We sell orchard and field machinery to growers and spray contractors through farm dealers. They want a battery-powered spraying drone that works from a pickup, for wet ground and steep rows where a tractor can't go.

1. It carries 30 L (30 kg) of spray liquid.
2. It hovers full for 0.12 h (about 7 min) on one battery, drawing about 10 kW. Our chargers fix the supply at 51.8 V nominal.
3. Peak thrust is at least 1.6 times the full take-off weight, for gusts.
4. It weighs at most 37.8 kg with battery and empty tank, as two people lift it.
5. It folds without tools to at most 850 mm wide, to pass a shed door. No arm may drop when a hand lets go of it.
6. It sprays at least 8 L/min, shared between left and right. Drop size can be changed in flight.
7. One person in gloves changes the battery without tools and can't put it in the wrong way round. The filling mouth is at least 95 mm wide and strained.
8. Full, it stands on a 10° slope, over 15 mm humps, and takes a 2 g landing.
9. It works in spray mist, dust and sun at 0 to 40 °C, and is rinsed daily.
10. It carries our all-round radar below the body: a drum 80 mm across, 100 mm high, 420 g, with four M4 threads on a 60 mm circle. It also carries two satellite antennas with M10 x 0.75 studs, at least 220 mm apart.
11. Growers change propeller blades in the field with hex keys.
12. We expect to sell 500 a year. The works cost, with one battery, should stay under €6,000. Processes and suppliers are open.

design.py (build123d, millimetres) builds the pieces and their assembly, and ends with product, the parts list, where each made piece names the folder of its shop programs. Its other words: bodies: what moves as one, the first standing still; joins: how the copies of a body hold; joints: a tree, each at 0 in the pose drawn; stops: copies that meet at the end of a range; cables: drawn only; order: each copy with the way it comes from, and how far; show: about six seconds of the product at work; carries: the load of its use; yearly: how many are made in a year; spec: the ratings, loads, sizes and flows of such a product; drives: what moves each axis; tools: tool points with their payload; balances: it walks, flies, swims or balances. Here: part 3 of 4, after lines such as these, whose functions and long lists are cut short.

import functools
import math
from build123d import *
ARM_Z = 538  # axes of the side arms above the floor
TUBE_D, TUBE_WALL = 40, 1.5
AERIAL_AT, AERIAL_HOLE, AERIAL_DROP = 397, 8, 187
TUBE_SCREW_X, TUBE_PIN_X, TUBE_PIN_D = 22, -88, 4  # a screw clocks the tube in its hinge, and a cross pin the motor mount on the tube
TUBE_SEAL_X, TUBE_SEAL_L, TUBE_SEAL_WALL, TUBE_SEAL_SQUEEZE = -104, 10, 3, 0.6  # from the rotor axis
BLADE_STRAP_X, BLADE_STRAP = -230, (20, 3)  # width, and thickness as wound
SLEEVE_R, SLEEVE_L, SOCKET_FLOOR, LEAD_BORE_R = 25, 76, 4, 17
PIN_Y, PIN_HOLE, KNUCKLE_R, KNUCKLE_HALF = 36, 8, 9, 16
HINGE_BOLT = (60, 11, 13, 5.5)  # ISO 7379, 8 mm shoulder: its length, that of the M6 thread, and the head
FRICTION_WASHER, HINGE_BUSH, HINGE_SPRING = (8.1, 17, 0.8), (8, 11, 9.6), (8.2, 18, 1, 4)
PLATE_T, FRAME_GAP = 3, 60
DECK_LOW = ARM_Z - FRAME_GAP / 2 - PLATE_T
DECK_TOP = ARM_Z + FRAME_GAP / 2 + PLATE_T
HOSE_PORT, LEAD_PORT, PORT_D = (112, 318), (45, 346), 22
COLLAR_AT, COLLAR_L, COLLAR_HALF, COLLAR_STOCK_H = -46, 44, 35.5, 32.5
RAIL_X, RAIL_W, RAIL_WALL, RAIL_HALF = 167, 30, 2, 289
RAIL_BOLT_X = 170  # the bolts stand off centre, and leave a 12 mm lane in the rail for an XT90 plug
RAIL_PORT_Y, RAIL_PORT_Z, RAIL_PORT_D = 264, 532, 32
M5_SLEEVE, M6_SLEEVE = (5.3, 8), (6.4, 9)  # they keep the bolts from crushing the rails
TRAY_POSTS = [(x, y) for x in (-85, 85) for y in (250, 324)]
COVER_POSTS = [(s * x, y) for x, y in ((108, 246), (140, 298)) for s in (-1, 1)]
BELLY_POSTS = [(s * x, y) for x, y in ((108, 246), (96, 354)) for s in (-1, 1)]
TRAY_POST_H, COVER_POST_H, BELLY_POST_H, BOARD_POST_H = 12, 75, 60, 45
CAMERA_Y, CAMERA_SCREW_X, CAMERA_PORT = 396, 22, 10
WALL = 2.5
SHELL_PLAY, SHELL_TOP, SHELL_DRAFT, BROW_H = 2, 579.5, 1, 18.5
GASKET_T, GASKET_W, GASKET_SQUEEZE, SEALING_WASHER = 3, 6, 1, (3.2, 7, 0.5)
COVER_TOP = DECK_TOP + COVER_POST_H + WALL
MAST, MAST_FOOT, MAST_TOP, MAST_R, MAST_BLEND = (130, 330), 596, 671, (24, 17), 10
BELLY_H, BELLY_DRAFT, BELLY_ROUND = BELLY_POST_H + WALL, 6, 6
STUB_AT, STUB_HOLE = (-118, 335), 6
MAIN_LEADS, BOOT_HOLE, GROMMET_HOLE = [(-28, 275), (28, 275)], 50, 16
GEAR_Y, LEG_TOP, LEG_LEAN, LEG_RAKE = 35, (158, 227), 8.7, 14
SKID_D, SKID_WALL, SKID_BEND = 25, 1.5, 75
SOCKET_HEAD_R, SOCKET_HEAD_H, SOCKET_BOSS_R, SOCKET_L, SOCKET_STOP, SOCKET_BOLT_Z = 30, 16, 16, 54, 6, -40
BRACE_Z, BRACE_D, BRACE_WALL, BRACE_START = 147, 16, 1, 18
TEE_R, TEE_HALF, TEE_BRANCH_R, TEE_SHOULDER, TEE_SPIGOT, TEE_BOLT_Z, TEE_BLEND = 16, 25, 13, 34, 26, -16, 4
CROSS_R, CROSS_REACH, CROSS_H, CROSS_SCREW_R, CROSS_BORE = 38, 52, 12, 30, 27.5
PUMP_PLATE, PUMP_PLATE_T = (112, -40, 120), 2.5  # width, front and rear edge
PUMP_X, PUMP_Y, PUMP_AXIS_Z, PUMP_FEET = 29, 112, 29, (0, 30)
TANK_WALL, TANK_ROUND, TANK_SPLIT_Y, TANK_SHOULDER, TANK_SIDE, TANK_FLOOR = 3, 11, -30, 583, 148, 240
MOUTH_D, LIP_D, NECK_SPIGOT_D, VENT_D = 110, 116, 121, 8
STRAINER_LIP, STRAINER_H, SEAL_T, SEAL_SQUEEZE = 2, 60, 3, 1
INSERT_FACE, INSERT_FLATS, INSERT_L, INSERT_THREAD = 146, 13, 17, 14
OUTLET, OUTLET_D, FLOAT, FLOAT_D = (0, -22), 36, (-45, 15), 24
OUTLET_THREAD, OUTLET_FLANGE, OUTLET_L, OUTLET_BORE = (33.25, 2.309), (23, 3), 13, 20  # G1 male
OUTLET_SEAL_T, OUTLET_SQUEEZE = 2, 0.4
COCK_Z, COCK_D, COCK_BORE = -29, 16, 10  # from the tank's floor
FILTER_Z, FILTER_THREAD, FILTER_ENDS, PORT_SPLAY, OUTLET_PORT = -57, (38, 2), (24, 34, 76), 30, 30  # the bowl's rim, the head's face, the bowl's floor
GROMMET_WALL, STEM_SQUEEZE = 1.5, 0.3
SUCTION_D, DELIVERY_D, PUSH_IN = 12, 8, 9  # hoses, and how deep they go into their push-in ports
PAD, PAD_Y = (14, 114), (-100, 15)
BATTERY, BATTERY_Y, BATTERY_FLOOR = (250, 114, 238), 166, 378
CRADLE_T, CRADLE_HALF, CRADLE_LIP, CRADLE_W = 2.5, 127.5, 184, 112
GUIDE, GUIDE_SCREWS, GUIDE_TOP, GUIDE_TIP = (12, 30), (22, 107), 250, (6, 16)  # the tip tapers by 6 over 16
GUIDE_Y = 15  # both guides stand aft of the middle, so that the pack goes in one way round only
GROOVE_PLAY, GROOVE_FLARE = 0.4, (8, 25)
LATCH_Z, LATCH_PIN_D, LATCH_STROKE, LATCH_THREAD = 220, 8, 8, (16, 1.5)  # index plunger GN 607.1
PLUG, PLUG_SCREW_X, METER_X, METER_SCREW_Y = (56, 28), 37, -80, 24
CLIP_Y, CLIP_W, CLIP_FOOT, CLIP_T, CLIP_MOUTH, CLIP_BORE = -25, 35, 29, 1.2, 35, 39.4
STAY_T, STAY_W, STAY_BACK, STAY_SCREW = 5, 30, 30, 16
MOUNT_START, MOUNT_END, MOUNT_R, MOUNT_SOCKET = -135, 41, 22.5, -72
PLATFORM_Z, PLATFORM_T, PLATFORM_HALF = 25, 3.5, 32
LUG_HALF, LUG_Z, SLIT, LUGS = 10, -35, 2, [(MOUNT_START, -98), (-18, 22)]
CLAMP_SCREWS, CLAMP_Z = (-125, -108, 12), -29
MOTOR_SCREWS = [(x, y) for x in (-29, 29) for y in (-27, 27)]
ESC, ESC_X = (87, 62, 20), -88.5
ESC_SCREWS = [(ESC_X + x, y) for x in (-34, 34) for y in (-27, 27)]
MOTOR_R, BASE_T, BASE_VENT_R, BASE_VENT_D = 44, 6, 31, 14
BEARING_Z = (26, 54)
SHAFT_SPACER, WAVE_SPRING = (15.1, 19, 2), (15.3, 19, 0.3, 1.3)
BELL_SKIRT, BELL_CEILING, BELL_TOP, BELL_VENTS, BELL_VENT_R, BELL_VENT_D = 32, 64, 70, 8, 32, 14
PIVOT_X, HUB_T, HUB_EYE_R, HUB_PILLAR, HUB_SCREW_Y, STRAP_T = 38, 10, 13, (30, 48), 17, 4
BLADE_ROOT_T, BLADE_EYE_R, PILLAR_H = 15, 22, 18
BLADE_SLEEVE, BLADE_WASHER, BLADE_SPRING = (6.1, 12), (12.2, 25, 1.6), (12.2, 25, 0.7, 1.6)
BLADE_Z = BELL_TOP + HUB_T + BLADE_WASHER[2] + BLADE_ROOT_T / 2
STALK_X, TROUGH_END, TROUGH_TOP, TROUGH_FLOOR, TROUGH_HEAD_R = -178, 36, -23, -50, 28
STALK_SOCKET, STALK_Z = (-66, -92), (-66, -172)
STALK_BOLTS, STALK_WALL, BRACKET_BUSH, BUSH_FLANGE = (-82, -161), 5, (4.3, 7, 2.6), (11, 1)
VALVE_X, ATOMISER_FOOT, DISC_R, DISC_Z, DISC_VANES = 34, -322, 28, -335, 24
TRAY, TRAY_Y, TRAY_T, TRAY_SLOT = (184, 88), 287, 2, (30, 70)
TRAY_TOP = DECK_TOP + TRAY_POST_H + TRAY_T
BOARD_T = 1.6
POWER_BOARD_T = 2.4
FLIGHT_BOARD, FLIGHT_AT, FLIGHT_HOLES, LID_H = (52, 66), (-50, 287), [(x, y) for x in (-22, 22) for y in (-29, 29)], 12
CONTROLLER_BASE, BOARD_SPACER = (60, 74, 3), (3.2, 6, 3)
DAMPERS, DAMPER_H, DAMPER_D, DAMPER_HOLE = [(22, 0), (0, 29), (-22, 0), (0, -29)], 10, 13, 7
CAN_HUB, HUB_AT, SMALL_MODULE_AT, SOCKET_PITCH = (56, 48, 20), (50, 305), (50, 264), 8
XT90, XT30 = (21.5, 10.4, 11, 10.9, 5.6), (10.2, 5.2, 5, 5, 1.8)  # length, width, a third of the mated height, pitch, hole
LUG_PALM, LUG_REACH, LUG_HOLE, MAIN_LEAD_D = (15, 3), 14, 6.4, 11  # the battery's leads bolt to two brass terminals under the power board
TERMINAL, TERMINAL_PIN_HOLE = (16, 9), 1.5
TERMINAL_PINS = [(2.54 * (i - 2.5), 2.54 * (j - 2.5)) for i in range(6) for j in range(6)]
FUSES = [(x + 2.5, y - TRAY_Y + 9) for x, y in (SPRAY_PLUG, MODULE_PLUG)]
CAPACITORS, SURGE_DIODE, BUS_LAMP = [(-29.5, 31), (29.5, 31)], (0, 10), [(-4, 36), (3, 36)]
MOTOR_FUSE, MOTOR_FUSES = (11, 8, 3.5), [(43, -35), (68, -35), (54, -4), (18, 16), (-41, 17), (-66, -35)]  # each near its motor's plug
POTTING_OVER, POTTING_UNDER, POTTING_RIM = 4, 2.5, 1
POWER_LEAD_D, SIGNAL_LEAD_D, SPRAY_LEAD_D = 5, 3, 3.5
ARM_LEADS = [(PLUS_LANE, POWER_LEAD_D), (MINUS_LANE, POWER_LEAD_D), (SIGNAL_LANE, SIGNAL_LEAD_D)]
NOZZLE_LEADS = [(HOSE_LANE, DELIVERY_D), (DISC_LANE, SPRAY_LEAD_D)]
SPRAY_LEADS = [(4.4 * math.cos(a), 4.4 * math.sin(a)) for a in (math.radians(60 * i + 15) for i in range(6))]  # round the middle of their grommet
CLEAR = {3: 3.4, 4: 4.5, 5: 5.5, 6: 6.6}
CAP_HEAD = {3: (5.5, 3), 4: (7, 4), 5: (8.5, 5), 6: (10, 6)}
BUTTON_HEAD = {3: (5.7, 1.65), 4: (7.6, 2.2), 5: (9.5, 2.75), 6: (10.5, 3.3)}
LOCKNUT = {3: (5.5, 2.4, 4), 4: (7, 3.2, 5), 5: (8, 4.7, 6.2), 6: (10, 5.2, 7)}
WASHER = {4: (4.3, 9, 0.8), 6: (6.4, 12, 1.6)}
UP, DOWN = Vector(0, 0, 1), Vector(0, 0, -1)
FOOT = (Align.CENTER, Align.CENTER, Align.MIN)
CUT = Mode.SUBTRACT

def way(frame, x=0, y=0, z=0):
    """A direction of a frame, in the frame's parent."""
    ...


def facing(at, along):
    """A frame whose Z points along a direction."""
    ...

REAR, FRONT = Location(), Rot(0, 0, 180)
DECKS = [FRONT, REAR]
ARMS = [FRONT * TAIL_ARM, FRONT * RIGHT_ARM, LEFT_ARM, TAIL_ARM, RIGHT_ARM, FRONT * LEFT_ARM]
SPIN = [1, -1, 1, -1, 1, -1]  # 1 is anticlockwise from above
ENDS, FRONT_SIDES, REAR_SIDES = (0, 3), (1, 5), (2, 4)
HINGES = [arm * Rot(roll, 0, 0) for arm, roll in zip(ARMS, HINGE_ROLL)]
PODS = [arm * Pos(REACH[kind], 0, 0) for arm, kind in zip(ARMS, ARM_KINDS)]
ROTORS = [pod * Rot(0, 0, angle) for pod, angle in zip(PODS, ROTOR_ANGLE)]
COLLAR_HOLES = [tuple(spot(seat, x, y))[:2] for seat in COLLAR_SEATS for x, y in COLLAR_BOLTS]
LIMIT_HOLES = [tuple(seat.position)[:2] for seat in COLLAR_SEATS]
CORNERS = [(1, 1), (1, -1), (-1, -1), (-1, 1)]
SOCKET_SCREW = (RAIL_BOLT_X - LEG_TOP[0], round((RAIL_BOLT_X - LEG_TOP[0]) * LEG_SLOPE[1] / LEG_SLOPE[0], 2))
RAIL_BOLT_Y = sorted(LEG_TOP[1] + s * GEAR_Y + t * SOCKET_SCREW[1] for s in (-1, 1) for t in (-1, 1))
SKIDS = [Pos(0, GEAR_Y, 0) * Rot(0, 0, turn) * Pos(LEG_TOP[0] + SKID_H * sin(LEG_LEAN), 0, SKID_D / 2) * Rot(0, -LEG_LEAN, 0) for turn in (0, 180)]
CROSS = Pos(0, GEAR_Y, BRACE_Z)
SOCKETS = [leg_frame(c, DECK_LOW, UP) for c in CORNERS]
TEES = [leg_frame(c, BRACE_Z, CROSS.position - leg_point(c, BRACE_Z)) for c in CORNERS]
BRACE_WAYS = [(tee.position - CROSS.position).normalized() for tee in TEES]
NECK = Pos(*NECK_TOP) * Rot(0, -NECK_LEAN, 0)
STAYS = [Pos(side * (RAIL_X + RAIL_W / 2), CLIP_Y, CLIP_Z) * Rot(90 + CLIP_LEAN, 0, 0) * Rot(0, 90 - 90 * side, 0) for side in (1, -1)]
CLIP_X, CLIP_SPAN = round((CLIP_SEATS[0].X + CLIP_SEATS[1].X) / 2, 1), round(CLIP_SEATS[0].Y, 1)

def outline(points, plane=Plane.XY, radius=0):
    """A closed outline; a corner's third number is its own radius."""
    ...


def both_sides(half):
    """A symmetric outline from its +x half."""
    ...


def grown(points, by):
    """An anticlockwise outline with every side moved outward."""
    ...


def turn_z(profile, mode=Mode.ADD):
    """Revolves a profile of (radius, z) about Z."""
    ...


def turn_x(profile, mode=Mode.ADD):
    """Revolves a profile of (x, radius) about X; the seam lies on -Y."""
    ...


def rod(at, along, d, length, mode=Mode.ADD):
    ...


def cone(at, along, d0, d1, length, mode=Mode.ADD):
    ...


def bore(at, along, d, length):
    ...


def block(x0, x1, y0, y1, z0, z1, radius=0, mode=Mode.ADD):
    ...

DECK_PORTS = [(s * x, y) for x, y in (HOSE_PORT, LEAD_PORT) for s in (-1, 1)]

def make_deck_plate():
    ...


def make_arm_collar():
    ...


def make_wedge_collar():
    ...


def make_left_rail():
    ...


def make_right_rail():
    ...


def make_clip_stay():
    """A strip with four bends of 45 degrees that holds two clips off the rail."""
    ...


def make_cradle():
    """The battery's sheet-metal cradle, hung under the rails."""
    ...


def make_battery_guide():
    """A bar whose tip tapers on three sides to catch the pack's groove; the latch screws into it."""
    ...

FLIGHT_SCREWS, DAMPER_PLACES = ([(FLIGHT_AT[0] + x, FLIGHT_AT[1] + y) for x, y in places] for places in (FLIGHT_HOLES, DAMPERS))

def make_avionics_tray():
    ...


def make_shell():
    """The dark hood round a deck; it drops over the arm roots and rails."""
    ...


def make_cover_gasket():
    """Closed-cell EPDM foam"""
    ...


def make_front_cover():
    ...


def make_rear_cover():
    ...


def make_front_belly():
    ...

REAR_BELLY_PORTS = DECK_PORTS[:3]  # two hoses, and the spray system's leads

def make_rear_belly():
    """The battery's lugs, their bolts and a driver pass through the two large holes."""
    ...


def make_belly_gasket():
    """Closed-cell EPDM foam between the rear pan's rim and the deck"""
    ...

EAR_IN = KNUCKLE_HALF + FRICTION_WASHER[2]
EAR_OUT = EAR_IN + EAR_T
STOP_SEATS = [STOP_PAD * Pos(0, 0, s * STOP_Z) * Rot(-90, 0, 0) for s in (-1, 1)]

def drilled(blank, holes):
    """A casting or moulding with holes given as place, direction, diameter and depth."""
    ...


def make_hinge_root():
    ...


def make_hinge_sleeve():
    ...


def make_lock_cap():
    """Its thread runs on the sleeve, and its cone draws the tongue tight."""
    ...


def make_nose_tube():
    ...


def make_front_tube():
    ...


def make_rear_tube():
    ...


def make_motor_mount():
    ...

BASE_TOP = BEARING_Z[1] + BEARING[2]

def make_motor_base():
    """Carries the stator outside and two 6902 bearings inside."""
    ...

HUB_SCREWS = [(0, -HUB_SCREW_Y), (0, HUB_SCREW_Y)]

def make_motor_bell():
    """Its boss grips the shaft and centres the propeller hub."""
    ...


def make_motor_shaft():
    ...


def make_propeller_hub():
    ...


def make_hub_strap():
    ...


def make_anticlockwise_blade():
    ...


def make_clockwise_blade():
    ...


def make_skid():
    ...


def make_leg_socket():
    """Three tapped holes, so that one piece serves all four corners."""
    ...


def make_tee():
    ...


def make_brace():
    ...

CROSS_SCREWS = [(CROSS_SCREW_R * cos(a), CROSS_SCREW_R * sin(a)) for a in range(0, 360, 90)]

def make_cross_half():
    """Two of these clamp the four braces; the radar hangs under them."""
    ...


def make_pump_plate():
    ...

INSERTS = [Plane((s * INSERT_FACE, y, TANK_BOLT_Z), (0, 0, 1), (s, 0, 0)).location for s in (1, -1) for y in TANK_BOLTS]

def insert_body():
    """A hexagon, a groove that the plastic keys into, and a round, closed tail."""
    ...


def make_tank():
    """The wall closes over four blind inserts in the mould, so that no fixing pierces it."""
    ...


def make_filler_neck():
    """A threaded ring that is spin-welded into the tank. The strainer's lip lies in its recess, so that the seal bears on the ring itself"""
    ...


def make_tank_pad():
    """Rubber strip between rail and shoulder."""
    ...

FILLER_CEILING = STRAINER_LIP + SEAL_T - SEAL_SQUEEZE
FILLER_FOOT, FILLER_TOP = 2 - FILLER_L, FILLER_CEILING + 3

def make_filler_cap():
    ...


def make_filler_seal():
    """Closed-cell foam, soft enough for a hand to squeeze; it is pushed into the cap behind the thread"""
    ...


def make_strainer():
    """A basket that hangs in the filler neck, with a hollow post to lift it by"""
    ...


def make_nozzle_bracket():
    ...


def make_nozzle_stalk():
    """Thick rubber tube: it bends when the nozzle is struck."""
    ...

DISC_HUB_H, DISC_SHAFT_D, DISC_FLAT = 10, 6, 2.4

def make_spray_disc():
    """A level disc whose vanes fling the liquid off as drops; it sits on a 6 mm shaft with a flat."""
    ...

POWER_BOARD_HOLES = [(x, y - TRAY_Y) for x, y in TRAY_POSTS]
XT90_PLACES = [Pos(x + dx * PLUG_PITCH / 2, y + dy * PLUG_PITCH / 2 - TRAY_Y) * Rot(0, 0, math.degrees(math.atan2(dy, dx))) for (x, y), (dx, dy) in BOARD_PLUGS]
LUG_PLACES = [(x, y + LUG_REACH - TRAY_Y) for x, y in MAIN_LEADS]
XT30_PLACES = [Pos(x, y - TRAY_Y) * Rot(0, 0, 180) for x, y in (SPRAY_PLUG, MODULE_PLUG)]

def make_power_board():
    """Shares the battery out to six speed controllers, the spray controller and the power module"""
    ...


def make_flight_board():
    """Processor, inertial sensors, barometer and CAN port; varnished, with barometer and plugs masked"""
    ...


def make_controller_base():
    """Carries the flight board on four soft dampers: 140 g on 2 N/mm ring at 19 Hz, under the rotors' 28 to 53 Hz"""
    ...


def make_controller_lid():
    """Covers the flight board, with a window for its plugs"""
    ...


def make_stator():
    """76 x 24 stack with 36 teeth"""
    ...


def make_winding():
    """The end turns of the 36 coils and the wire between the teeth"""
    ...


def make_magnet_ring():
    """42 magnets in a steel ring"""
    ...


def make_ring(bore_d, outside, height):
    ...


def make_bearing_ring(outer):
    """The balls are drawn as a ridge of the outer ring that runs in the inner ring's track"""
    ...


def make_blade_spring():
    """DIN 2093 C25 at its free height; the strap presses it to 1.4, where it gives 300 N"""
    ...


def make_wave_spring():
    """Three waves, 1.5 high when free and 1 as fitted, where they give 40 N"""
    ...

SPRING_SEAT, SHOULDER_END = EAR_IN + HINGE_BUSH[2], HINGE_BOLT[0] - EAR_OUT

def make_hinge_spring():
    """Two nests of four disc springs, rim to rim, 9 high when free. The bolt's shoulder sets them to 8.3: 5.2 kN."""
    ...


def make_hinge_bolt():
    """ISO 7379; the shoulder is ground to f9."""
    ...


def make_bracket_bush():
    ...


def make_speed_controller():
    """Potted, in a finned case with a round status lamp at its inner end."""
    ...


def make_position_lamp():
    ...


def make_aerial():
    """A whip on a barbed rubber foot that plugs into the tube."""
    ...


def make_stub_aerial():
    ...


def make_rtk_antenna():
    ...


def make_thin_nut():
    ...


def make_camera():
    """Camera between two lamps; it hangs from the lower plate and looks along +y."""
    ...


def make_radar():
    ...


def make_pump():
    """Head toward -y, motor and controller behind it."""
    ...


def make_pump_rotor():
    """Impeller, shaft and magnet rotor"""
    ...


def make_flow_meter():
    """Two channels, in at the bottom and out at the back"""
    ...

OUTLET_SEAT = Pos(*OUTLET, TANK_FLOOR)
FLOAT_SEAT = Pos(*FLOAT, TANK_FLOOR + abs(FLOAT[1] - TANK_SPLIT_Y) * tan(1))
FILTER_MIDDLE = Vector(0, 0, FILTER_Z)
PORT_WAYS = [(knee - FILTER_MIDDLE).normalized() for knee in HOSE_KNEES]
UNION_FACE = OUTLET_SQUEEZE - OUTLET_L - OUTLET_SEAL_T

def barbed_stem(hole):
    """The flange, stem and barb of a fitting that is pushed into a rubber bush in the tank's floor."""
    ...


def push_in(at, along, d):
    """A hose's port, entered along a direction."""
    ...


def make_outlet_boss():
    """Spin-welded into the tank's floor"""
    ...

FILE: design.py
def make_outlet_filter():
    """The filter's ribbed head: a union nut, a cock, a threaded neck for the bowl and a port for each pump."""
    (rim, face, _), r, nut = FILTER_ENDS, FILTER_THREAD[0] / 2, -OUTLET_FLANGE[1] - 1.5
    inlet_z = FILTER_Z + 13
    with BuildPart() as head:
        turn_z([(0, FILTER_Z - 12), (14, FILTER_Z - 12, 4), (14, UNION_FACE - 4), (21, UNION_FACE - 4, 2), (21, nut), (OUTLET_THREAD[0] / 2, nut), (OUTLET_THREAD[0] / 2, UNION_FACE), (0, UNION_FACE)])
        for z in range(FILTER_Z - 6, COCK_Z - 10, 7):
            rod((0, 0, z), UP, 33, 2.5)
        cone(FILTER_MIDDLE, (1, 0, 0), 22, 2 * r + 5, 8)
        rod((8, 0, FILTER_Z), (1, 0, 0), 2 * r + 5, rim - 8)
        rod((rim, 0, FILTER_Z), (1, 0, 0), 2 * r, face - rim)
        rod((0, 0, COCK_Z), (0, -1, 0), COCK_D + 4, 16)
        for along in PORT_WAYS:
            rod(FILTER_MIDDLE, along, SUCTION_D + 6, OUTLET_PORT)
        for along in PORT_WAYS:
            bore(FILTER_MIDDLE + along * OUTLET_PORT, -along, SUCTION_D, PUSH_IN)
            bore(FILTER_MIDDLE, along, 8, OUTLET_PORT)
        bore((0, 0, UNION_FACE), DOWN, COCK_BORE, UNION_FACE - inlet_z + 4.5)
        bore((0, 0, inlet_z), (1, 0, 0), 8, face)
        bore((-7, 0, FILTER_Z), (1, 0, 0), 11, face + 7)
        bore((0, 9, COCK_Z), (0, -1, 0), COCK_D + 0.04, 25)
    return head.part


def make_filter_cock():
    """A quarter turn shuts the tank off, so that the bowl can come off; without the bowl it drains the tank"""
    with BuildPart() as cock:
        rod((0, 8.95, COCK_Z), (0, -1, 0), COCK_D, 27)
        block(-3, 3, -26, -18, COCK_Z - 24, COCK_Z + 8, 2)
        bore((0, 0, COCK_Z - COCK_D), UP, COCK_BORE, 2 * COCK_D)
    return cock.part


def make_filter_bowl():
    """It screws off sideways by hand, and brings its 50 mesh screen with it. The mesh is drawn as slots, and the O-rings are left out"""
    (rim, face, floor), r = FILTER_ENDS, FILTER_THREAD[0] / 2
    with BuildPart() as bowl:
        turn_x([(rim, r), (rim, r + 2.5), (face + 2, r + 2.5), (floor, r, 4), (floor, 0), (floor - 3, 0), (floor - 3, 6), (face, 6), (face, 8), (floor - 3, 8), (floor - 3, r - 2.5), (face + 0.5, r)])
        with Locations(*[Rot(a, 0, 0) * Pos(face + 6, r + 2.2, 0) for a in range(15, 360, 30)]):
            Box(28, 3.6, 2)
        with Locations(*[Rot(a, 0, 0) * Pos((face + floor) / 2 - 1.5, 0, 0) for a in (30, 90, 150)]):
            Box(30, 18, 3, mode=CUT)
    return bowl.part


def make_level_float():
    """A float switch on a rod"""
    with BuildPart() as switch:
        turn_z([(0, -8), *barbed_stem(FLOAT_D), (4, 7.5), (4, 14), (10, 14, 2), (10, 36, 2), (4, 36), (4, 70), (7, 70), (7, 72), (0, 72)])
    return switch.part


def make_tank_insert():
    """A blind M6 insert that is moulded in"""
    return drilled(insert_body(), [((0, 0, 0), DOWN, 6, INSERT_THREAD)])


LATCH_BODY_L = 20


def make_latch_body():
    """The index plunger's threaded body; its spring and the notch that keeps it drawn are left out"""
    with BuildPart() as body:
        with BuildSketch():
            RegularPolygon(19 / 2, 6, major_radius=False)
        extrude(amount=6)
        rod((0, 0, -GUIDE[0]), UP, LATCH_THREAD[0], GUIDE[0] + LATCH_BODY_L)
        bore((0, 0, -GUIDE[0]), UP, LATCH_PIN_D, GUIDE[0] + LATCH_BODY_L)
        bore((0, 0, 0), UP, 12, LATCH_STROKE + 3)
    return body.part


def make_battery_latch():
    """The plunger's pin and knob. The pack's ramp pushes it back, and it springs into a hole when the pack is home"""
    r, tip = LATCH_PIN_D / 2 - 0.02, -GUIDE[0] - LATCH_STROKE
    with BuildPart() as latch:
        turn_z([(0, tip), (r - 1, tip), (r, tip + 1), (r, 0), (5.8, 0), (5.8, 3), (r, 3), (r, LATCH_BODY_L), (9, LATCH_BODY_L), (9, LATCH_BODY_L + 3),
                (15.5, LATCH_BODY_L + 6), (15.5, LATCH_BODY_L + 12, 3), (0, LATCH_BODY_L + 12)])
    return latch.part


def make_arm_clip():
    """A spring steel clip for 40 mm tube, open toward +x. It lets go at about 80 N, which is 1.7 g on a folded arm."""
    r, lip, t = CLIP_BORE / 2, CLIP_MOUTH / 2, CLIP_T
    knee = math.sqrt(r * r - lip * lip)
    with BuildPart() as clip:
        with BuildSketch():
            Circle(r + t)
            with Locations((-CLIP_FOOT, 0)):
                Rectangle(12, 14 + 2 * t, align=(Align.MIN, Align.CENTER))
            Polygon((knee, -lip - t), (knee + 8, -lip - t - 4), (knee + 8, lip + t + 4), (knee, lip + t), align=None)
            Circle(r, mode=CUT)
            with Locations((t - CLIP_FOOT, 0)):
                Rectangle(12, 14, align=(Align.MIN, Align.CENTER), mode=CUT)
            Polygon((knee, -lip), (knee + 16, -lip - 8), (knee + 16, lip + 8), (knee, lip), align=None, mode=CUT)
        extrude(amount=CLIP_W / 2, both=True)
        bore((0, 0, 0), (-1, 0, 0), CLEAR[5], CLIP_FOOT)
    return clip.part


def grommet_rim(hole, wall):
    """From the flange through the wall to the barb."""
    r, t = hole / 2, GROMMET_WALL
    return [(r + 1.8, -t), (r + 1.8, 0), (r, 0), (r, wall), (r + 0.6, wall), (r - 0.5, wall + t)]


def make_grommet(hole, wall):
    r = hole / 2 - GROMMET_WALL
    with BuildPart() as grommet:
        turn_z([(r, -GROMMET_WALL), *grommet_rim(hole, wall), (r, wall + GROMMET_WALL)])
    return grommet.part


def make_sealing_grommet(places, d):
    """It closes round each lead or hose. The slits that they are laid in through are left out"""
    with BuildPart() as grommet:
        turn_z([(0, -GROMMET_WALL), *grommet_rim(GROMMET_HOLE, WALL), (0, WALL + GROMMET_WALL)])
        for x, y in places:
            bore((x, y, -GROMMET_WALL), UP, d, WALL + 2 * GROMMET_WALL)
    return grommet.part


def make_terminal_boot():
    """It seals on the lead, in the pan and against the potting, and so shuts one battery terminal in by itself"""
    r, lead, floor = BOOT_HOLE / 2 - GROMMET_WALL, MAIN_LEAD_D / 2, -8
    top = BELLY_H - BOARD_POST_H - POWER_BOARD_T - POTTING_UNDER + 0.3
    with BuildPart() as boot:
        turn_z([(lead, floor - GROMMET_WALL), (r + GROMMET_WALL, floor - GROMMET_WALL, 3), (r + GROMMET_WALL, -GROMMET_WALL), *grommet_rim(BOOT_HOLE, WALL),
                (r + 1, top), (r, top), (r, floor, 1.5), (lead, floor)])
    return boot.part


def make_tube_seal(leads):
    """A cup-shaped plug that grips the leads and keeps spray out of the arm. Its slits are left out"""
    r = TUBE_D / 2 - TUBE_WALL + TUBE_SEAL_SQUEEZE
    with BuildPart() as seal:
        turn_x([(0, 0), (0, r - 1), (1, r), (TUBE_SEAL_L, r), (TUBE_SEAL_L, r - TUBE_SEAL_WALL), (TUBE_SEAL_WALL, r - TUBE_SEAL_WALL), (TUBE_SEAL_WALL, 0)])
        for lane, d in leads:
            bore((0, *lane), (1, 0, 0), d, TUBE_SEAL_L)
    return seal.part


def make_board_damper():
    """A hollow silicone ball that is buttoned into the tray and into the controller's base"""
    neck, lip, ball, top = DAMPER_HOLE / 2, DAMPER_HOLE / 2 + 0.8, DAMPER_D / 2, DAMPER_H + CONTROLLER_BASE[2]
    with BuildPart() as damper:
        turn_z([(neck - 1.5, -TRAY_T - 1.5), (neck - 0.5, -TRAY_T - 1.5), (lip, -TRAY_T), (neck, -TRAY_T), (neck, 0), (ball, 0, 2.5), (ball, DAMPER_H, 2.5), (neck, DAMPER_H),
                (neck, top), (lip, top), (neck - 0.5, top + 1.5), (neck - 1.5, top + 1.5), (neck - 1.5, DAMPER_H - 1), (ball - 1, DAMPER_H - 1, 1.5), (ball - 1, 1, 1.5), (neck - 1.5, 1)])
    return damper.part


def make_breather_valve():
    """Lets air in as the tank empties, and out when the sun warms it"""
    r = VENT_D / 2 + 0.3
    with BuildPart() as valve:
        turn_z([(0, FILLER_TOP + 1.5), (r + 3, FILLER_TOP + 1.5, 1), (r + 3, FILLER_TOP), (r, FILLER_TOP), (r, FILLER_CEILING), (r + 0.5, FILLER_CEILING),
                (r - 1, FILLER_CEILING - 5), (1.5, FILLER_CEILING - 5), (1.5, FILLER_TOP), (0, FILLER_TOP)])
    return valve.part


LUG_DROP, LUG_WASHER = 13, (6.4, 14, 1.5)


def make_power_terminal():
    """A brass block with an M6 thread and 36 press-fit pins; the bolt's force stays in the metal"""
    side, height = TERMINAL
    with BuildPart() as terminal:
        block(-side / 2, side / 2, -side / 2, side / 2, -height, 0)
        with Locations(*TERMINAL_PINS):
            Box(1.1, 1.1, POWER_BOARD_T, align=FOOT)
        bore((0, 0, -height), UP, 6, height - 1)
    return terminal.part


def make_board_potting():
    """Soft resin round the power board; only the sockets, terminals, capacitors and the four bare corners stand out of it"""
    with BuildPart() as potting:
        with BuildSketch(Plane.XY.offset(-POTTING_UNDER)):
            RectangleRounded(*(size + 2 * POTTING_RIM for size in TRAY), 4)
            with Locations(*[(x + math.copysign(3, x), y + math.copysign(3, y)) for x, y in POWER_BOARD_HOLES]):
                Rectangle(13, 13, mode=CUT)
        extrude(amount=POTTING_UNDER + POWER_BOARD_T + POTTING_OVER)
        Box(*TRAY, POWER_BOARD_T, align=FOOT, mode=CUT)
        with BuildSketch():
            with Locations(*LUG_PLACES):
                Rectangle(TERMINAL[0], TERMINAL[0])
        extrude(amount=-POTTING_UNDER, mode=CUT)
        with Locations((0, 0, POWER_BOARD_T)):
            for places, size in ((XT90_PLACES, XT90), (XT30_PLACES, XT30)):
                with Locations(*places):
                    add(make_socket(size), mode=CUT)
            with Locations(*CAPACITORS):
                Cylinder(6.5, POTTING_OVER, align=FOOT, mode=CUT)
            for places, size in ((FUSES, (3.4, 7, 3)), (MOTOR_FUSES, MOTOR_FUSE), ([SURGE_DIODE], (9, 7, 3)), (BUS_LAMP, (4, 2.4, 1.5))):
                with Locations(*places):
                    Box(*size, align=FOOT, mode=CUT)
    return potting.part


def make_cable_lug():
    """A right-angled M6 tube lug for 35 mm2; its barrel points down"""
    width, thick = LUG_PALM
    with BuildPart() as lug:
        block(-width / 2, width / 2, -LUG_REACH - 6, width / 2, -thick, 0, 5)
        rod((0, -LUG_REACH, -thick), DOWN, MAIN_LEAD_D + 0.5, LUG_DROP - thick)
        bore((0, 0, 0), DOWN, LUG_HOLE, thick)
    return lug.part


def keyed(size, wall=0):
    """The outline of an XT connector, with two corners cut off as its key."""
    x, y = size[0] / 2, size[1] / 2
    return grown([(-x, -y), (x - y / 2, -y), (x, -y / 2), (x, y / 2), (x - y / 2, y), (-x, y)], -wall)


def make_socket(size):
    """XT90 or XT30, soldered to the board"""
    with BuildPart() as socket:
        extrude(outline(keyed(size)), size[2])
        extrude(outline(keyed(size, 1)), 2 * size[2])
        for s in (-1, 1):
            rod((s * size[3] / 2, 0, 0), DOWN, size[4] - 0.4, POWER_BOARD_T + 1)
    return socket.part


def make_motor_fuse():
    """Soldered to the power board, under the potting"""
    with BuildPart() as fuse:
        Box(*MOTOR_FUSE, align=FOOT)
    return fuse.part


def make_plug(size):
    """XT90 or XT30, on its leads"""
    with BuildPart() as plug:
        extrude(outline(keyed(size), Plane.XY.offset(size[2])), 2 * size[2])
        extrude(outline(keyed(size, 1.02)), 2 * size[2], mode=CUT)
    return plug.part


def make_atomiser():
    """Sealed disc motor with its shut-off valve on the side."""
    top = STALK_Z[1]
    with BuildPart() as atomiser:
        turn_z([(0, ATOMISER_FOOT), (26, ATOMISER_FOOT), (26, ATOMISER_FOOT + 5), (18, ATOMISER_FOOT + 14), (18, top - 92), (21, top - 86), (21, top - 4), (16, top + 3), (16, top + 21), (0, top + 21)])
        block(15, VALVE_X + 11, -11, 11, top - 76, top, 5)
        push_in((VALVE_X, 0, top + PUSH_IN + 3), DOWN, DELIVERY_D)
        rod((16, 0, ATOMISER_FOOT + 5), UP, 11, top - 76 - ATOMISER_FOOT - 5)
        bore((0, 0, top), UP, SKID_D + 0.1, 21)
        bore((0, -16, STALK_BOLTS[1]), (0, 1, 0), CLEAR[4], 32)
        bore((0, 0, ATOMISER_FOOT), UP, DISC_SHAFT_D + 0.05, 62)
        bore((0, 0, ATOMISER_FOOT + 18), UP, 21, 32)
        bore((VALVE_X, 0, top + 9), DOWN, 5.5, 80)
        bore((VALVE_X, 0, top - 68), (-1, 0, 0), 5, VALVE_X - 16)
        bore((16, 0, ATOMISER_FOOT), UP, 5.5, top - 65 - ATOMISER_FOOT)
    return atomiser.part


def make_atomiser_rotor():
    """Shaft and magnet rotor"""
    with BuildPart() as rotor:
        rod((0, 0, DISC_Z + 2), UP, DISC_SHAFT_D, ATOMISER_FOOT + 61.9 - DISC_Z - 2)
        rod((0, 0, ATOMISER_FOOT + 18.05), UP, 20, 31.9)
        block(DISC_FLAT, DISC_SHAFT_D, -DISC_SHAFT_D, DISC_SHAFT_D, DISC_Z, DISC_Z + DISC_HUB_H + 1, mode=CUT)
        bore((0, 0, DISC_Z + 2), UP, 3, 9)
    return rotor.part


PLUG_H = 22

def make_battery():
    """14S 28 Ah pack with a handle, a socket underneath, and two guide grooves, each with a flared mouth and a hole for its latch."""
    length, width, height = BATTERY
    floor, half, (flare, mouth) = CRADLE_HALF - GUIDE[0] - GROOVE_PLAY, GUIDE[1] / 2 + GROOVE_PLAY, GROOVE_FLARE
    groove = [(floor, -half), (length, -half), (length, half), (floor, half)]
    with BuildPart() as battery:
        block(-length / 2, length / 2, -width / 2, width / 2, 0, height, 12)
        extrude(outline(both_sides([(66, height), (54, height + 36, 12)]), Plane.XZ), 11, both=True)
        extrude(outline(both_sides([(52, height), (45, height + 24, 6)]), Plane.XZ), 11, both=True, mode=CUT)
        for s in (-1, 1):
            side = Plane(Pos(0, GUIDE_Y, 0) * Rot(0, 0, 90 - 90 * s))
            loft([outline(grown(groove, by), side.offset(z)) for z, by in ((0, flare), (mouth, 0), (height, 0))], ruled=True, mode=CUT)
            bore((s * floor, GUIDE_Y, LATCH_Z), (-s, 0, 0), LATCH_PIN_D + 1, LATCH_STROKE + 1)
            bore((METER_X, s * METER_SCREW_Y, 0), UP, 12, 4)
            bore((s * PLUG_SCREW_X, 0, 0), UP, 12, 4)
        block(-PLUG[0] / 2 - 0.3, PLUG[0] / 2 + 0.3, -PLUG[1] / 2 - 0.3, PLUG[1] / 2 + 0.3, 0, PLUG_H + 0.5, 3, CUT)
    return battery.part


def make_battery_plug():
    """Anti-spark blade connector"""
    with BuildPart() as plug:
        block(-PLUG[0] / 2, PLUG[0] / 2, -PLUG[1] / 2, PLUG[1] / 2, -CRADLE_T, PLUG_H, 3)
        chamfer(plug.edges().group_by(Axis.Z)[-1], 1.5)
        block(-44, 44, -18, 18, -CRADLE_T - 26, -CRADLE_T, 4)
        for s in (-1, 1):
            bore((s * PLUG_SCREW_X, 0, -CRADLE_T), DOWN, 4, 10)
    return plug.part


def make_module(length, width, height, fins=0, rows=1):
    """A sealed electronics case with sockets on its -x face"""
    with BuildPart() as case:
        block(-length / 2, length / 2, -width / 2, width / 2, 0, height, 3)
        chamfer(case.edges().group_by(Axis.Z)[-1], 1)
        with Locations(*[(-length / 2, 0, (height + SOCKET_PITCH * (2 * row + 1 - rows)) / 2) for row in range(rows)]), GridLocations(0, SOCKET_PITCH, 1, int(width // SOCKET_PITCH) - 1):
            Box(2, 6.5, 6, mode=CUT)
        if fins:
            with Locations((0, 0, height)), GridLocations(5, 0, fins, 1):
                Box(2.5, width - 10, 6, mode=CUT)
    return case.part


def make_standoff(height):
    """M3 hexagon standoff, male and female."""
    with BuildPart() as standoff:
        with BuildSketch():
            RegularPolygon(5.5 / 2, 6, major_radius=False)
        extrude(amount=height)
        rod((0, 0, 0), DOWN, 3, 5)
        bore((0, 0, height), DOWN, 3, 9)
    return standoff.part


def make_screw(d, length, button=False):
    """ISO 4762, or ISO 7380 with a button head."""
    across, high = (BUTTON_HEAD if button else CAP_HEAD)[d]
    head = [(across / 2, 0.15 * high), (0.45 * across, 0.4 * high), (0.21 * across + 0.2, high)] if button else [(across / 2, 0.9 * high), (0.45 * across, high)]
    with BuildPart() as screw:
        turn_z([(0, -length), (0.38 * d, -length), (d / 2, 0.12 * d - length), (d / 2, 0), (across / 2, 0), *head, (0, high)])
        with BuildSketch(Plane.XY.offset(high)):
            RegularPolygon((0.3 if button else 0.4) * d, 6, major_radius=False)
        extrude(amount=-0.55 * high, mode=CUT)
    return screw.part


def make_locknut(d):
    """ISO 10511."""
    flats, hexagon, high = LOCKNUT[d]
    with BuildPart() as nut:
        with BuildSketch():
            RegularPolygon(flats / 2, 6, major_radius=False)
        extrude(amount=hexagon)
        cone((0, 0, hexagon), UP, 0.94 * flats, 0.8 * flats, high - hexagon)
        bore((0, 0, 0), UP, d, high)
    return nut.part


# ---------------------------------------------------------------- places

FLIP = Rot(180, 0, 0)
ALL_ARMS = range(6)
SIDE_ARMS = sorted(FRONT_SIDES + REAR_SIDES)


def at(frames, places, z=0, turn=Location()):
    """Each of the places in each of the frames."""
    return [frame * Pos(x, y, z) * turn for frame in frames for x, y in places]


def copies(piece, places):
    return [place * piece for place in places]


def some(frames, which):
    return [frames[k] for k in which]


def pin_frame(k):
    """In the middle of the hinge bolt's shoulder, with Z toward its head, which lies on top."""
    return HINGES[k] * Pos(0, PIN_Y, (SHOULDER_END - EAR_OUT) / 2) * (FLIP if way(HINGES[k], z=1).Z < 0 else Location())


HERE = [(0, 0)]
ACROSS = Rot(90, 0, 0)  # a screw that comes from -y
COLLARS = [arm * Pos(COLLAR_AT, 0, 0) for arm in ARMS]
CLIPS = [STAYS[k // 3] * Pos(CLIP_X, CLIP_SPAN if k in FRONT_SIDES else -CLIP_SPAN, 0) for k in SIDE_ARMS]
SOCKET_SCREW_PLACES = [(sx * RAIL_BOLT_X, GEAR_Y + sy * LEG_TOP[1] + t * SOCKET_SCREW[1]) for sx, sy in CORNERS for t in (-1, 1)]
RAIL_BOLT_PLACES = [(s * RAIL_BOLT_X, y) for s in (-1, 1) for y in (*RAIL_BOLT_Y[:2], *(-y for y in RAIL_BOLT_Y[2:]))]
RAIL_NUTS = [Pos(x, y, DECK_LOW - CRADLE_T * (y > 0)) * FLIP for x, y in RAIL_BOLT_PLACES]
BAY = Pos(0, BATTERY_Y, BATTERY_FLOOR)
GUIDES = [BAY * Pos(0, GUIDE_Y, 0) * Rot(0, 0, turn) * Pos(CRADLE_HALF - GUIDE[0] / 2, 0, 0) for turn in (0, 180)]
LATCHES = [guide * Pos(GUIDE[0] / 2, 0, LATCH_Z) * Rot(0, 90, 0) for guide in GUIDES]
METER = BAY * Pos(METER_X, 0, -CRADLE_T)
PUMP_PLATE_Z = BRACE_Z + CROSS_H
PUMPS = [Pos(s * PUMP_X, PUMP_Y, PUMP_PLATE_Z + PUMP_PLATE_T) for s in (1, -1)]
TANK_SLEEVE_L = RAIL_X + RAIL_W / 2 - INSERT_FACE
NOZZLES = [PODS[k] * Pos(STALK_X, 0, 0) for k in REAR_SIDES]
PIVOTS = [rotor * Rot(0, 0, turn) * Pos(PIVOT_X, 0, BLADE_Z) for rotor in ROTORS for turn in (0, 180)]
BLADE_SEATS = at(PIVOTS, HERE, BELL_TOP + HUB_T - BLADE_Z)
POWER_BOARD_TOP = DECK_LOW - BOARD_POST_H
BELLY_FLOOR = DECK_LOW - BELLY_POST_H
FLIGHT_BOARD_Z = TRAY_TOP + DAMPER_H + CONTROLLER_BASE[2] + BOARD_SPACER[2]
RADIO_AT = (0, 296)
MASTS = [(s * MAST[0], MAST[1]) for s in (-1, 1)]
GEAR_BOLTS = [frame * Pos(0, 0, z) for frames, z in ((SOCKETS, SOCKET_BOLT_Z), (TEES, TEE_BOLT_Z)) for frame in frames]
STALK_BOLT_PLACES = [nozzle * Pos(0, 0, z) for nozzle in NOZZLES for z in STALK_BOLTS]
PLAIN_PODS = [k for k in ALL_ARMS if k not in REAR_SIDES]
POWER_BOARD_SEAT = Pos(0, TRAY_Y, POWER_BOARD_TOP - POWER_BOARD_T)
CABLE_LUGS = at([POWER_BOARD_SEAT], LUG_PLACES, -TERMINAL[1])
PIN_ENDS = [pin_frame(k) * Pos(0, 0, -HINGE_BOLT[0] / 2) * FLIP for k in ALL_ARMS]
RAIL_PORTS = [facing((s * (RAIL_X - RAIL_W / 2), y, RAIL_PORT_Z), (s, 0, 0)) for s in (1, -1) for y in (-RAIL_PORT_Y, RAIL_PORT_Y)]
MOTOR_PLUGS, SMALL_PLUGS = ([Pos(0, TRAY_Y, POWER_BOARD_TOP) * place for place in places] for places in (XT90_PLACES, XT30_PLACES))
DECK_GROMMETS = [*at(DECKS, DECK_PORTS[:2], DECK_LOW + PLATE_T, FLIP), *(Pos(*DECK_PORTS[2], z) * FLIP for z in (DECK_LOW + PLATE_T, DECK_TOP))]
STAY_BOLTS = at(STAYS, [(-RAIL_W, s * STAY_SCREW) for s in (-1, 1)], 0, Rot(0, -90, 0))
SLEEVE_LENGTH = RAIL_W - RAIL_WALL
BRACKET_BUSHES = at(some(PODS, REAR_SIDES), [(x, -LUG_HALF) for x in CLAMP_SCREWS], CLAMP_Z, ACROSS)
BRACKET_WASHERS = at(BRACKET_BUSHES, HERE, -2 * LUG_HALF - BRACKET_BUSH[2], FLIP)

if __name__ == "__main__":
    assembly = Compound(children=[
        *copies(make_deck_plate(), [*at(DECKS, HERE, DECK_LOW), *at(DECKS, HERE, DECK_TOP - PLATE_T)]),  # Deck plate
        Pos(RAIL_X, 0, ARM_Z) * make_left_rail(),  # Left rail-1
        Pos(-RAIL_X, 0, ARM_Z) * make_right_rail(),  # Right rail-1
        *copies(make_grommet(RAIL_PORT_D, RAIL_WALL), RAIL_PORTS),  # Rail grommet
        *copies(make_arm_collar(), some(COLLARS, SIDE_ARMS)),  # Arm collar
        *copies(make_wedge_collar(), some(COLLARS, ENDS)),  # Wedge collar
        *copies(make_screw(5, 75), at(DECKS, COLLAR_HOLES, DECK_TOP)),  # Collar bolt
        *copies(make_locknut(5), at(DECKS, COLLAR_HOLES, DECK_LOW, FLIP)),  # Collar nut
        *copies(make_screw(4, 10), at(DECKS, LIMIT_HOLES, DECK_TOP - PLATE_T)),  # Limit screw
        *copies(make_ring(*M5_SLEEVE, FRAME_GAP - RAIL_WALL), at([REAR], RAIL_BOLT_PLACES + SOCKET_SCREW_PLACES, ARM_Z - FRAME_GAP / 2)),  # Rail sleeve
        *copies(make_screw(5, 75), at([REAR], [(x, y) for x, y in RAIL_BOLT_PLACES if y < 0], DECK_TOP)),  # Rail bolt
        *copies(make_screw(5, 80), at([REAR], [(x, y) for x, y in RAIL_BOLT_PLACES if y > 0], DECK_TOP)),  # Cradle bolt
        *copies(make_locknut(5), RAIL_NUTS),  # Rail nut
        *copies(make_screw(5, 75), at([REAR], SOCKET_SCREW_PLACES, DECK_TOP)),  # Socket screw
        *copies(make_clip_stay(), STAYS),  # Clip stay
        *copies(make_ring(*M5_SLEEVE, SLEEVE_LENGTH), at(STAY_BOLTS, HERE, -SLEEVE_LENGTH)),  # Stay sleeve
        *copies(make_screw(5, 45, True), STAY_BOLTS),  # Stay bolt
        *copies(make_locknut(5), at(STAYS, [(STAY_T, s * STAY_SCREW) for s in (-1, 1)], 0, Rot(0, 90, 0))),  # Stay nut
        *copies(make_arm_clip(), CLIPS),  # Arm clip
        *copies(make_screw(5, 16, True), at(CLIPS, [(CLIP_T - CLIP_FOOT, 0)], 0, Rot(0, 90, 0))),  # Clip screw
        *copies(make_locknut(5), at(CLIPS, [(-CLIP_FOOT - STAY_T, 0)], 0, Rot(0, -90, 0))),  # Clip nut

        *copies(make_shell(), DECKS),  # Shell
        *copies(make_cover_gasket(), at(DECKS, HERE, SHELL_TOP)),  # Cover gasket
        FRONT * make_front_cover(),  # Front cover-1
        REAR * make_rear_cover(),  # Rear cover-1
        *copies(make_standoff(COVER_POST_H), at(DECKS, COVER_POSTS, DECK_TOP)),  # Cover post
        *copies(make_ring(*SEALING_WASHER), at(DECKS, COVER_POSTS, COVER_TOP)),  # Cover washer
        *copies(make_screw(3, 8, True), at(DECKS, COVER_POSTS, COVER_TOP + SEALING_WASHER[2])),  # Cover screw
        FRONT * make_front_belly(),  # Front belly pan-1
        REAR * make_rear_belly(),  # Rear belly pan-1
        Pos(0, 0, DECK_LOW - GASKET_T) * make_belly_gasket(),  # Belly gasket-1
        *copies(make_standoff(BELLY_POST_H), at(DECKS, BELLY_POSTS, DECK_LOW, FLIP)),  # Belly post
        *copies(make_screw(3, 8, True), at(DECKS, BELLY_POSTS, DECK_LOW - BELLY_H, FLIP)),  # Belly screw
        *copies(make_terminal_boot(), at([REAR], MAIN_LEADS, DECK_LOW - BELLY_H)),  # Terminal boot
        *copies(make_sealing_grommet(HERE, DELIVERY_D), at([REAR], REAR_BELLY_PORTS[:2], DECK_LOW - BELLY_H)),  # Hose grommet
        Pos(*REAR_BELLY_PORTS[2], DECK_LOW - BELLY_H) * make_sealing_grommet(SPRAY_LEADS, SPRAY_LEAD_D),  # Lead grommet-1
        Pos(0, GEAR_Y, PUMP_PLATE_Z + PUMP_PLATE_T) * FLIP * make_grommet(GROMMET_HOLE, PUMP_PLATE_T),  # Grommet-1
        *copies(make_grommet(PORT_D, PLATE_T), DECK_GROMMETS),  # Deck grommet

        *copies(make_standoff(TRAY_POST_H), at(DECKS, TRAY_POSTS, DECK_TOP)),  # Tray post
        *copies(make_avionics_tray(), at(DECKS, HERE, TRAY_TOP - TRAY_T)),  # Avionics tray
        *copies(make_screw(3, 8, True), at(DECKS, TRAY_POSTS, TRAY_TOP)),  # Tray screw
        *copies(make_board_damper(), at([FRONT], DAMPER_PLACES, TRAY_TOP)),  # Board damper
        FRONT * Pos(*FLIGHT_AT, TRAY_TOP + DAMPER_H) * make_controller_base(),  # Controller base-1
        *copies(make_ring(*BOARD_SPACER), at([FRONT], FLIGHT_SCREWS, FLIGHT_BOARD_Z - BOARD_SPACER[2])),  # Board spacer
        FRONT * Pos(*FLIGHT_AT, FLIGHT_BOARD_Z) * make_flight_board(),  # Flight board-1
        FRONT * Pos(*FLIGHT_AT, FLIGHT_BOARD_Z + BOARD_T) * make_controller_lid(),  # Controller lid-1
        *copies(make_screw(3, 20, True), at([FRONT], FLIGHT_SCREWS, FLIGHT_BOARD_Z + BOARD_T + LID_H)),  # Lid screw
        *copies(make_module(*CAN_HUB, rows=2), at(DECKS, [HUB_AT], TRAY_TOP)),  # CAN hub
        FRONT * Pos(*SMALL_MODULE_AT, TRAY_TOP) * make_module(54, 32, 14),  # RTK receiver-1
        REAR * Pos(*SMALL_MODULE_AT, TRAY_TOP) * make_module(54, 32, 16, 8),  # Power module-1
        REAR * Pos(*FLIGHT_AT, TRAY_TOP) * Rot(0, 0, 180) * make_module(56, 66, 22, 9),  # Spray controller-1
        FRONT * Pos(*RADIO_AT, BELLY_FLOOR) * make_module(90, 56, 22, 10),  # Radio-1
        FRONT * Pos(*STUB_AT, DECK_LOW - BELLY_H) * make_stub_aerial(),  # Stub aerial-1
        *copies(make_rtk_antenna(), at([FRONT], MASTS, MAST_TOP)),  # RTK antenna
        *copies(make_thin_nut(), at([FRONT], MASTS, MAST_TOP - WALL, FLIP)),  # Antenna nut
        FRONT * Pos(0, CAMERA_Y, DECK_LOW) * make_camera(),  # Camera-1
        *copies(make_screw(4, 10, True), at([FRONT], [(s * CAMERA_SCREW_X, CAMERA_Y) for s in (-1, 1)], DECK_LOW + PLATE_T)),  # Camera screw
        *copies(make_standoff(BOARD_POST_H), at([REAR], TRAY_POSTS, DECK_LOW, FLIP)),  # Board post
        POWER_BOARD_SEAT * make_power_board(),  # Power board-1
        POWER_BOARD_SEAT * make_board_potting(),  # Board potting-1
        *copies(make_power_terminal(), at([POWER_BOARD_SEAT], LUG_PLACES)),  # Power terminal
        *copies(make_cable_lug(), CABLE_LUGS),  # Battery lug
        *copies(make_ring(*LUG_WASHER), at(CABLE_LUGS, HERE, -LUG_PALM[1], FLIP)),  # Lug washer
        *copies(make_screw(6, 12, True), at(CABLE_LUGS, HERE, -LUG_PALM[1] - LUG_WASHER[2], FLIP)),  # Lug bolt
        *copies(make_socket(XT90), MOTOR_PLUGS),  # Motor socket
        *copies(make_plug(XT90), MOTOR_PLUGS),  # Motor plug
        *copies(make_motor_fuse(), at([POWER_BOARD_SEAT], MOTOR_FUSES, POWER_BOARD_T)),  # Motor fuse
        *copies(make_socket(XT30), SMALL_PLUGS),  # Small socket
        *copies(make_plug(XT30), SMALL_PLUGS),  # Small plug
        *copies(make_screw(3, 8, True), at([REAR], TRAY_POSTS, POWER_BOARD_TOP - POWER_BOARD_T, FLIP)),  # Board screw

        BAY * make_cradle(),  # Battery cradle-1
        *copies(make_battery_guide(), GUIDES),  # Battery guide
        *copies(make_screw(4, 12, True), [guide * Pos(GUIDE[0] / 2 + CRADLE_T, 0, z) * Rot(0, 90, 0) for guide in GUIDES for z in GUIDE_SCREWS]),  # Guide screw
        BAY * make_battery_plug(),  # Battery plug-1
        METER * make_flow_meter(),  # Flow meter-1
        *copies(make_screw(4, 10, True), at([BAY], [*((s * PLUG_SCREW_X, 0) for s in (-1, 1)), *((METER_X, s * METER_SCREW_Y) for s in (-1, 1))])),  # Cradle screw
        BAY * make_battery(),  # Battery-1
        *copies(make_battery_latch(), LATCHES),  # Battery latch
        *copies(make_latch_body(), LATCHES),  # Latch body

        *copies(make_skid(), SKIDS),  # Skid
        *copies(make_leg_socket(), SOCKETS),  # Leg socket
        *copies(make_tee(), TEES),  # Tee
        *copies(make_screw(4, 40, True), [frame * Pos(0, -TEE_R, 0) * ACROSS for frame in GEAR_BOLTS]),  # Gear bolt
        *copies(make_locknut(4), [frame * Pos(0, TEE_R, 0) * ACROSS * FLIP for frame in GEAR_BOLTS]),  # Gear nut
        *copies(make_brace(), [Plane(CROSS.position + along * BRACE_START, UP, along).location for along in BRACE_WAYS]),  # Brace
        *copies(make_cross_half(), [CROSS * FLIP, CROSS]),  # Cross half
        CROSS * Pos(0, 0, -CROSS_H) * make_radar(),  # Radar-1
        CROSS * Pos(0, 0, CROSS_H) * make_pump_plate(),  # Pump plate-1
        *copies(make_screw(4, 35, True), at([CROSS], CROSS_SCREWS, CROSS_H + PUMP_PLATE_T)),  # Cross screw
        *copies(make_pump(), PUMPS),  # Pump
        *copies(make_pump_rotor(), at(PUMPS, HERE, PUMP_AXIS_Z)),  # Pump rotor
        *copies(make_screw(4, 10, True), at(PUMPS, [(0, y) for y in PUMP_FEET], -PUMP_PLATE_T, FLIP)),  # Pump screw

        Location() * make_tank(),  # Tank-1
        *copies(make_tank_pad(), at([REAR], [(s * (RAIL_X - RAIL_W / 2 + 2 + PAD[0] / 2), y) for s in (1, -1) for y in PAD_Y], ARM_Z + FRAME_GAP / 2)),  # Tank pad
        *copies(make_tank_insert(), INSERTS),  # Tank insert
        *copies(make_ring(*M6_SLEEVE, TANK_SLEEVE_L), INSERTS),  # Tank sleeve
        *copies(make_ring(*WASHER[6]), at(INSERTS, HERE, TANK_SLEEVE_L)),  # Tank washer
        *copies(make_screw(6, 50, True), at(INSERTS, HERE, TANK_SLEEVE_L + WASHER[6][2])),  # Tank bolt
        OUTLET_SEAT * make_outlet_boss(),  # Outlet boss-1
        OUTLET_SEAT * Pos(0, 0, UNION_FACE) * make_ring(OUTLET_BORE + 1, 30, OUTLET_SEAL_T),  # Outlet seal-1
        OUTLET_SEAT * make_outlet_filter(),  # Outlet filter-1
        OUTLET_SEAT * make_filter_cock(),  # Filter cock-1
        OUTLET_SEAT * Pos(FILTER_MIDDLE) * make_filter_bowl(),  # Filter bowl-1
        FLOAT_SEAT * make_grommet(FLOAT_D, TANK_WALL),  # Float seal-1
        FLOAT_SEAT * make_level_float(),  # Level float-1
        NECK * make_filler_neck(),  # Filler neck-1
        NECK * make_strainer(),  # Strainer-1
        NECK * Pos(0, 0, FILLER_CEILING - SEAL_T) * make_filler_seal(),  # Filler seal-1
        NECK * make_filler_cap(),  # Filler cap-1
        NECK * make_breather_valve(),  # Relief valve-1

        *copies(make_hinge_root(), HINGES),  # Hinge root
        *copies(make_hinge_sleeve(), HINGES),  # Hinge sleeve
        *copies(make_lock_cap(), HINGES),  # Lock cap
        *copies(make_grommet(2 * LEAD_BORE_R + 1, SOCKET_FLOOR), at(HINGES, HERE, 0, Rot(0, 90, 0))),  # Hinge grommet
        *copies(make_ring(*FRICTION_WASHER), [hinge * Pos(0, PIN_Y, z) for hinge in HINGES for z in (-EAR_IN, KNUCKLE_HALF)]),  # Friction washer
        *copies(make_ring(HINGE_BUSH[0], HINGE_BUSH[1] - 0.04, HINGE_BUSH[2]), at(HINGES, [(0, PIN_Y)], EAR_IN)),  # Hinge bush
        *copies(make_hinge_spring(), at(HINGES, [(0, PIN_Y)], SPRING_SEAT)),  # Hinge spring
        *copies(make_hinge_bolt(), at(PIN_ENDS, HERE, -HINGE_BOLT[0], FLIP)),  # Hinge bolt
        *copies(make_ring(*WASHER[6]), PIN_ENDS),  # Hinge washer
        *copies(make_locknut(6), at(PIN_ENDS, HERE, WASHER[6][2])),  # Hinge nut
        *copies(make_screw(5, 8, True), at(HINGES, [(TUBE_SCREW_X, SLEEVE_R)], 0, ACROSS * FLIP)),  # Tube screw
        *copies(make_screw(5, 6), [hinge * seat for hinge in some(HINGES, ENDS) for seat in STOP_SEATS]),  # Stop screw
        *copies(make_nose_tube(), some(ARMS, ENDS)),  # Nose tube
        *copies(make_front_tube(), some(ARMS, FRONT_SIDES)),  # Front tube
        *copies(make_rear_tube(), some(ARMS, REAR_SIDES)),  # Rear tube
        *copies(make_aerial(), at(some(ARMS, FRONT_SIDES), [(AERIAL_AT, 0)])),  # Aerial
        *copies(make_tube_seal(ARM_LEADS), at(some(PODS, PLAIN_PODS), [(TUBE_SEAL_X, 0)])),  # Tube seal
        *copies(make_tube_seal(ARM_LEADS + NOZZLE_LEADS), at(some(PODS, REAR_SIDES), [(TUBE_SEAL_X, 0)])),  # Rear tube seal
        *copies(make_ring(TUBE_D, TUBE_D + 2 * BLADE_STRAP[1], BLADE_STRAP[0]), at(PODS, [(BLADE_STRAP_X, 0)], 0, Rot(0, 90, 0))),  # Blade strap

        *copies(make_motor_mount(), PODS),  # Motor mount
        *copies(make_ring(2.4, TUBE_PIN_D + 0.04, 2 * MOUNT_R), at(PODS, [(TUBE_PIN_X, MOUNT_R)], 0, ACROSS)),  # Mount pin
        *copies(make_screw(4, 20), at(some(PODS, PLAIN_PODS), [(x, -LUG_HALF) for x in CLAMP_SCREWS], CLAMP_Z, ACROSS)),  # Clamp screw
        *copies(make_bracket_bush(), BRACKET_BUSHES),  # Bracket bush
        *copies(make_screw(4, 35), at(BRACKET_BUSHES, HERE, BRACKET_BUSH[2] + BUSH_FLANGE[1])),  # Bracket screw
        *copies(make_ring(*WASHER[4]), BRACKET_WASHERS),  # Bracket washer
        *copies(make_locknut(4), at(BRACKET_WASHERS, HERE, WASHER[4][2])),  # Bracket nut
        *copies(make_position_lamp(), PODS),  # Position lamp
        *copies(make_speed_controller(), at(PODS, [(ESC_X, 0)], PLATFORM_Z)),  # Speed controller
        *copies(make_screw(3, 10), at(PODS, ESC_SCREWS, PLATFORM_Z - PLATFORM_T, FLIP)),  # Controller screw
        *copies(make_motor_base(), PODS),  # Motor base
        *copies(make_screw(4, 10), at(PODS, MOTOR_SCREWS, PLATFORM_Z - PLATFORM_T, FLIP)),  # Motor screw
        *copies(make_grommet(BASE_VENT_D, BASE_T), at(PODS, [(-BASE_VENT_R, 0)], PLATFORM_Z)),  # Motor grommet
        *copies(make_stator(), PODS),  # Stator
        *copies(make_winding(), PODS),  # Winding
        *copies(make_bearing_ring(True), [pod * Pos(0, 0, z) for pod in PODS for z in BEARING_Z]),  # Bearing outer ring
        *copies(make_bearing_ring(False), [pod * Pos(0, 0, z) for pod in PODS for z in BEARING_Z]),  # Bearing inner ring
        *copies(make_motor_bell(), ROTORS),  # Motor bell
        *copies(make_magnet_ring(), ROTORS),  # Magnet ring
        *copies(make_motor_shaft(), ROTORS),  # Motor shaft
        *copies(make_ring(*SHAFT_SPACER), at(ROTORS, HERE, BELL_CEILING - SHAFT_SPACER[2])),  # Shaft spacer
        *copies(make_wave_spring(), at(ROTORS, HERE, BASE_TOP)),  # Wave spring
        *copies(make_ring(5.3, 18, 2), at(ROTORS, HERE, BEARING_Z[0] - 2)),  # Shaft washer
        *copies(make_screw(5, 12), at(ROTORS, HERE, BEARING_Z[0] - 2, FLIP)),  # Shaft screw
        *copies(make_propeller_hub(), at(ROTORS, HERE, BELL_TOP)),  # Propeller hub
        *copies(make_hub_strap(), at(ROTORS, HERE, BELL_TOP + HUB_T + PILLAR_H)),  # Hub strap
        *copies(make_screw(5, 40, True), at(ROTORS, HUB_SCREWS, BELL_TOP + HUB_T + PILLAR_H + STRAP_T)),  # Hub screw

        *copies(make_anticlockwise_blade(), [p for i, p in enumerate(PIVOTS) if SPIN[i // 2] > 0]),  # Anticlockwise blade
        *copies(make_clockwise_blade(), [p for i, p in enumerate(PIVOTS) if SPIN[i // 2] < 0]),  # Clockwise blade
        *copies(make_ring(*BLADE_SLEEVE, PILLAR_H), BLADE_SEATS),  # Blade sleeve
        *copies(make_ring(*BLADE_WASHER), BLADE_SEATS),  # Blade washer
        *copies(make_blade_spring(), at(PIVOTS, HERE, BLADE_ROOT_T / 2)),  # Blade spring
        *copies(make_screw(6, 30, True), at(BLADE_SEATS, HERE, PILLAR_H + STRAP_T)),  # Blade bolt

        *copies(make_nozzle_bracket(), some(PODS, REAR_SIDES)),  # Nozzle bracket
        *copies(make_nozzle_stalk(), at(NOZZLES, HERE, STALK_Z[1])),  # Nozzle stalk
        *copies(make_screw(4, 40, True), [frame * Pos(0, -16, 0) * ACROSS for frame in STALK_BOLT_PLACES]),  # Stalk bolt
        *copies(make_locknut(4), [frame * Pos(0, 16, 0) * ACROSS * FLIP for frame in STALK_BOLT_PLACES]),  # Stalk nut
        *copies(make_atomiser(), NOZZLES),  # Atomiser
        *copies(make_atomiser_rotor(), NOZZLES),  # Atomiser rotor
        *copies(make_spray_disc(), at(NOZZLES, HERE, DISC_Z)),  # Spray disc
        *copies(make_screw(3, 8, True), at(NOZZLES, HERE, DISC_Z, FLIP)),  # Disc screw
    ])
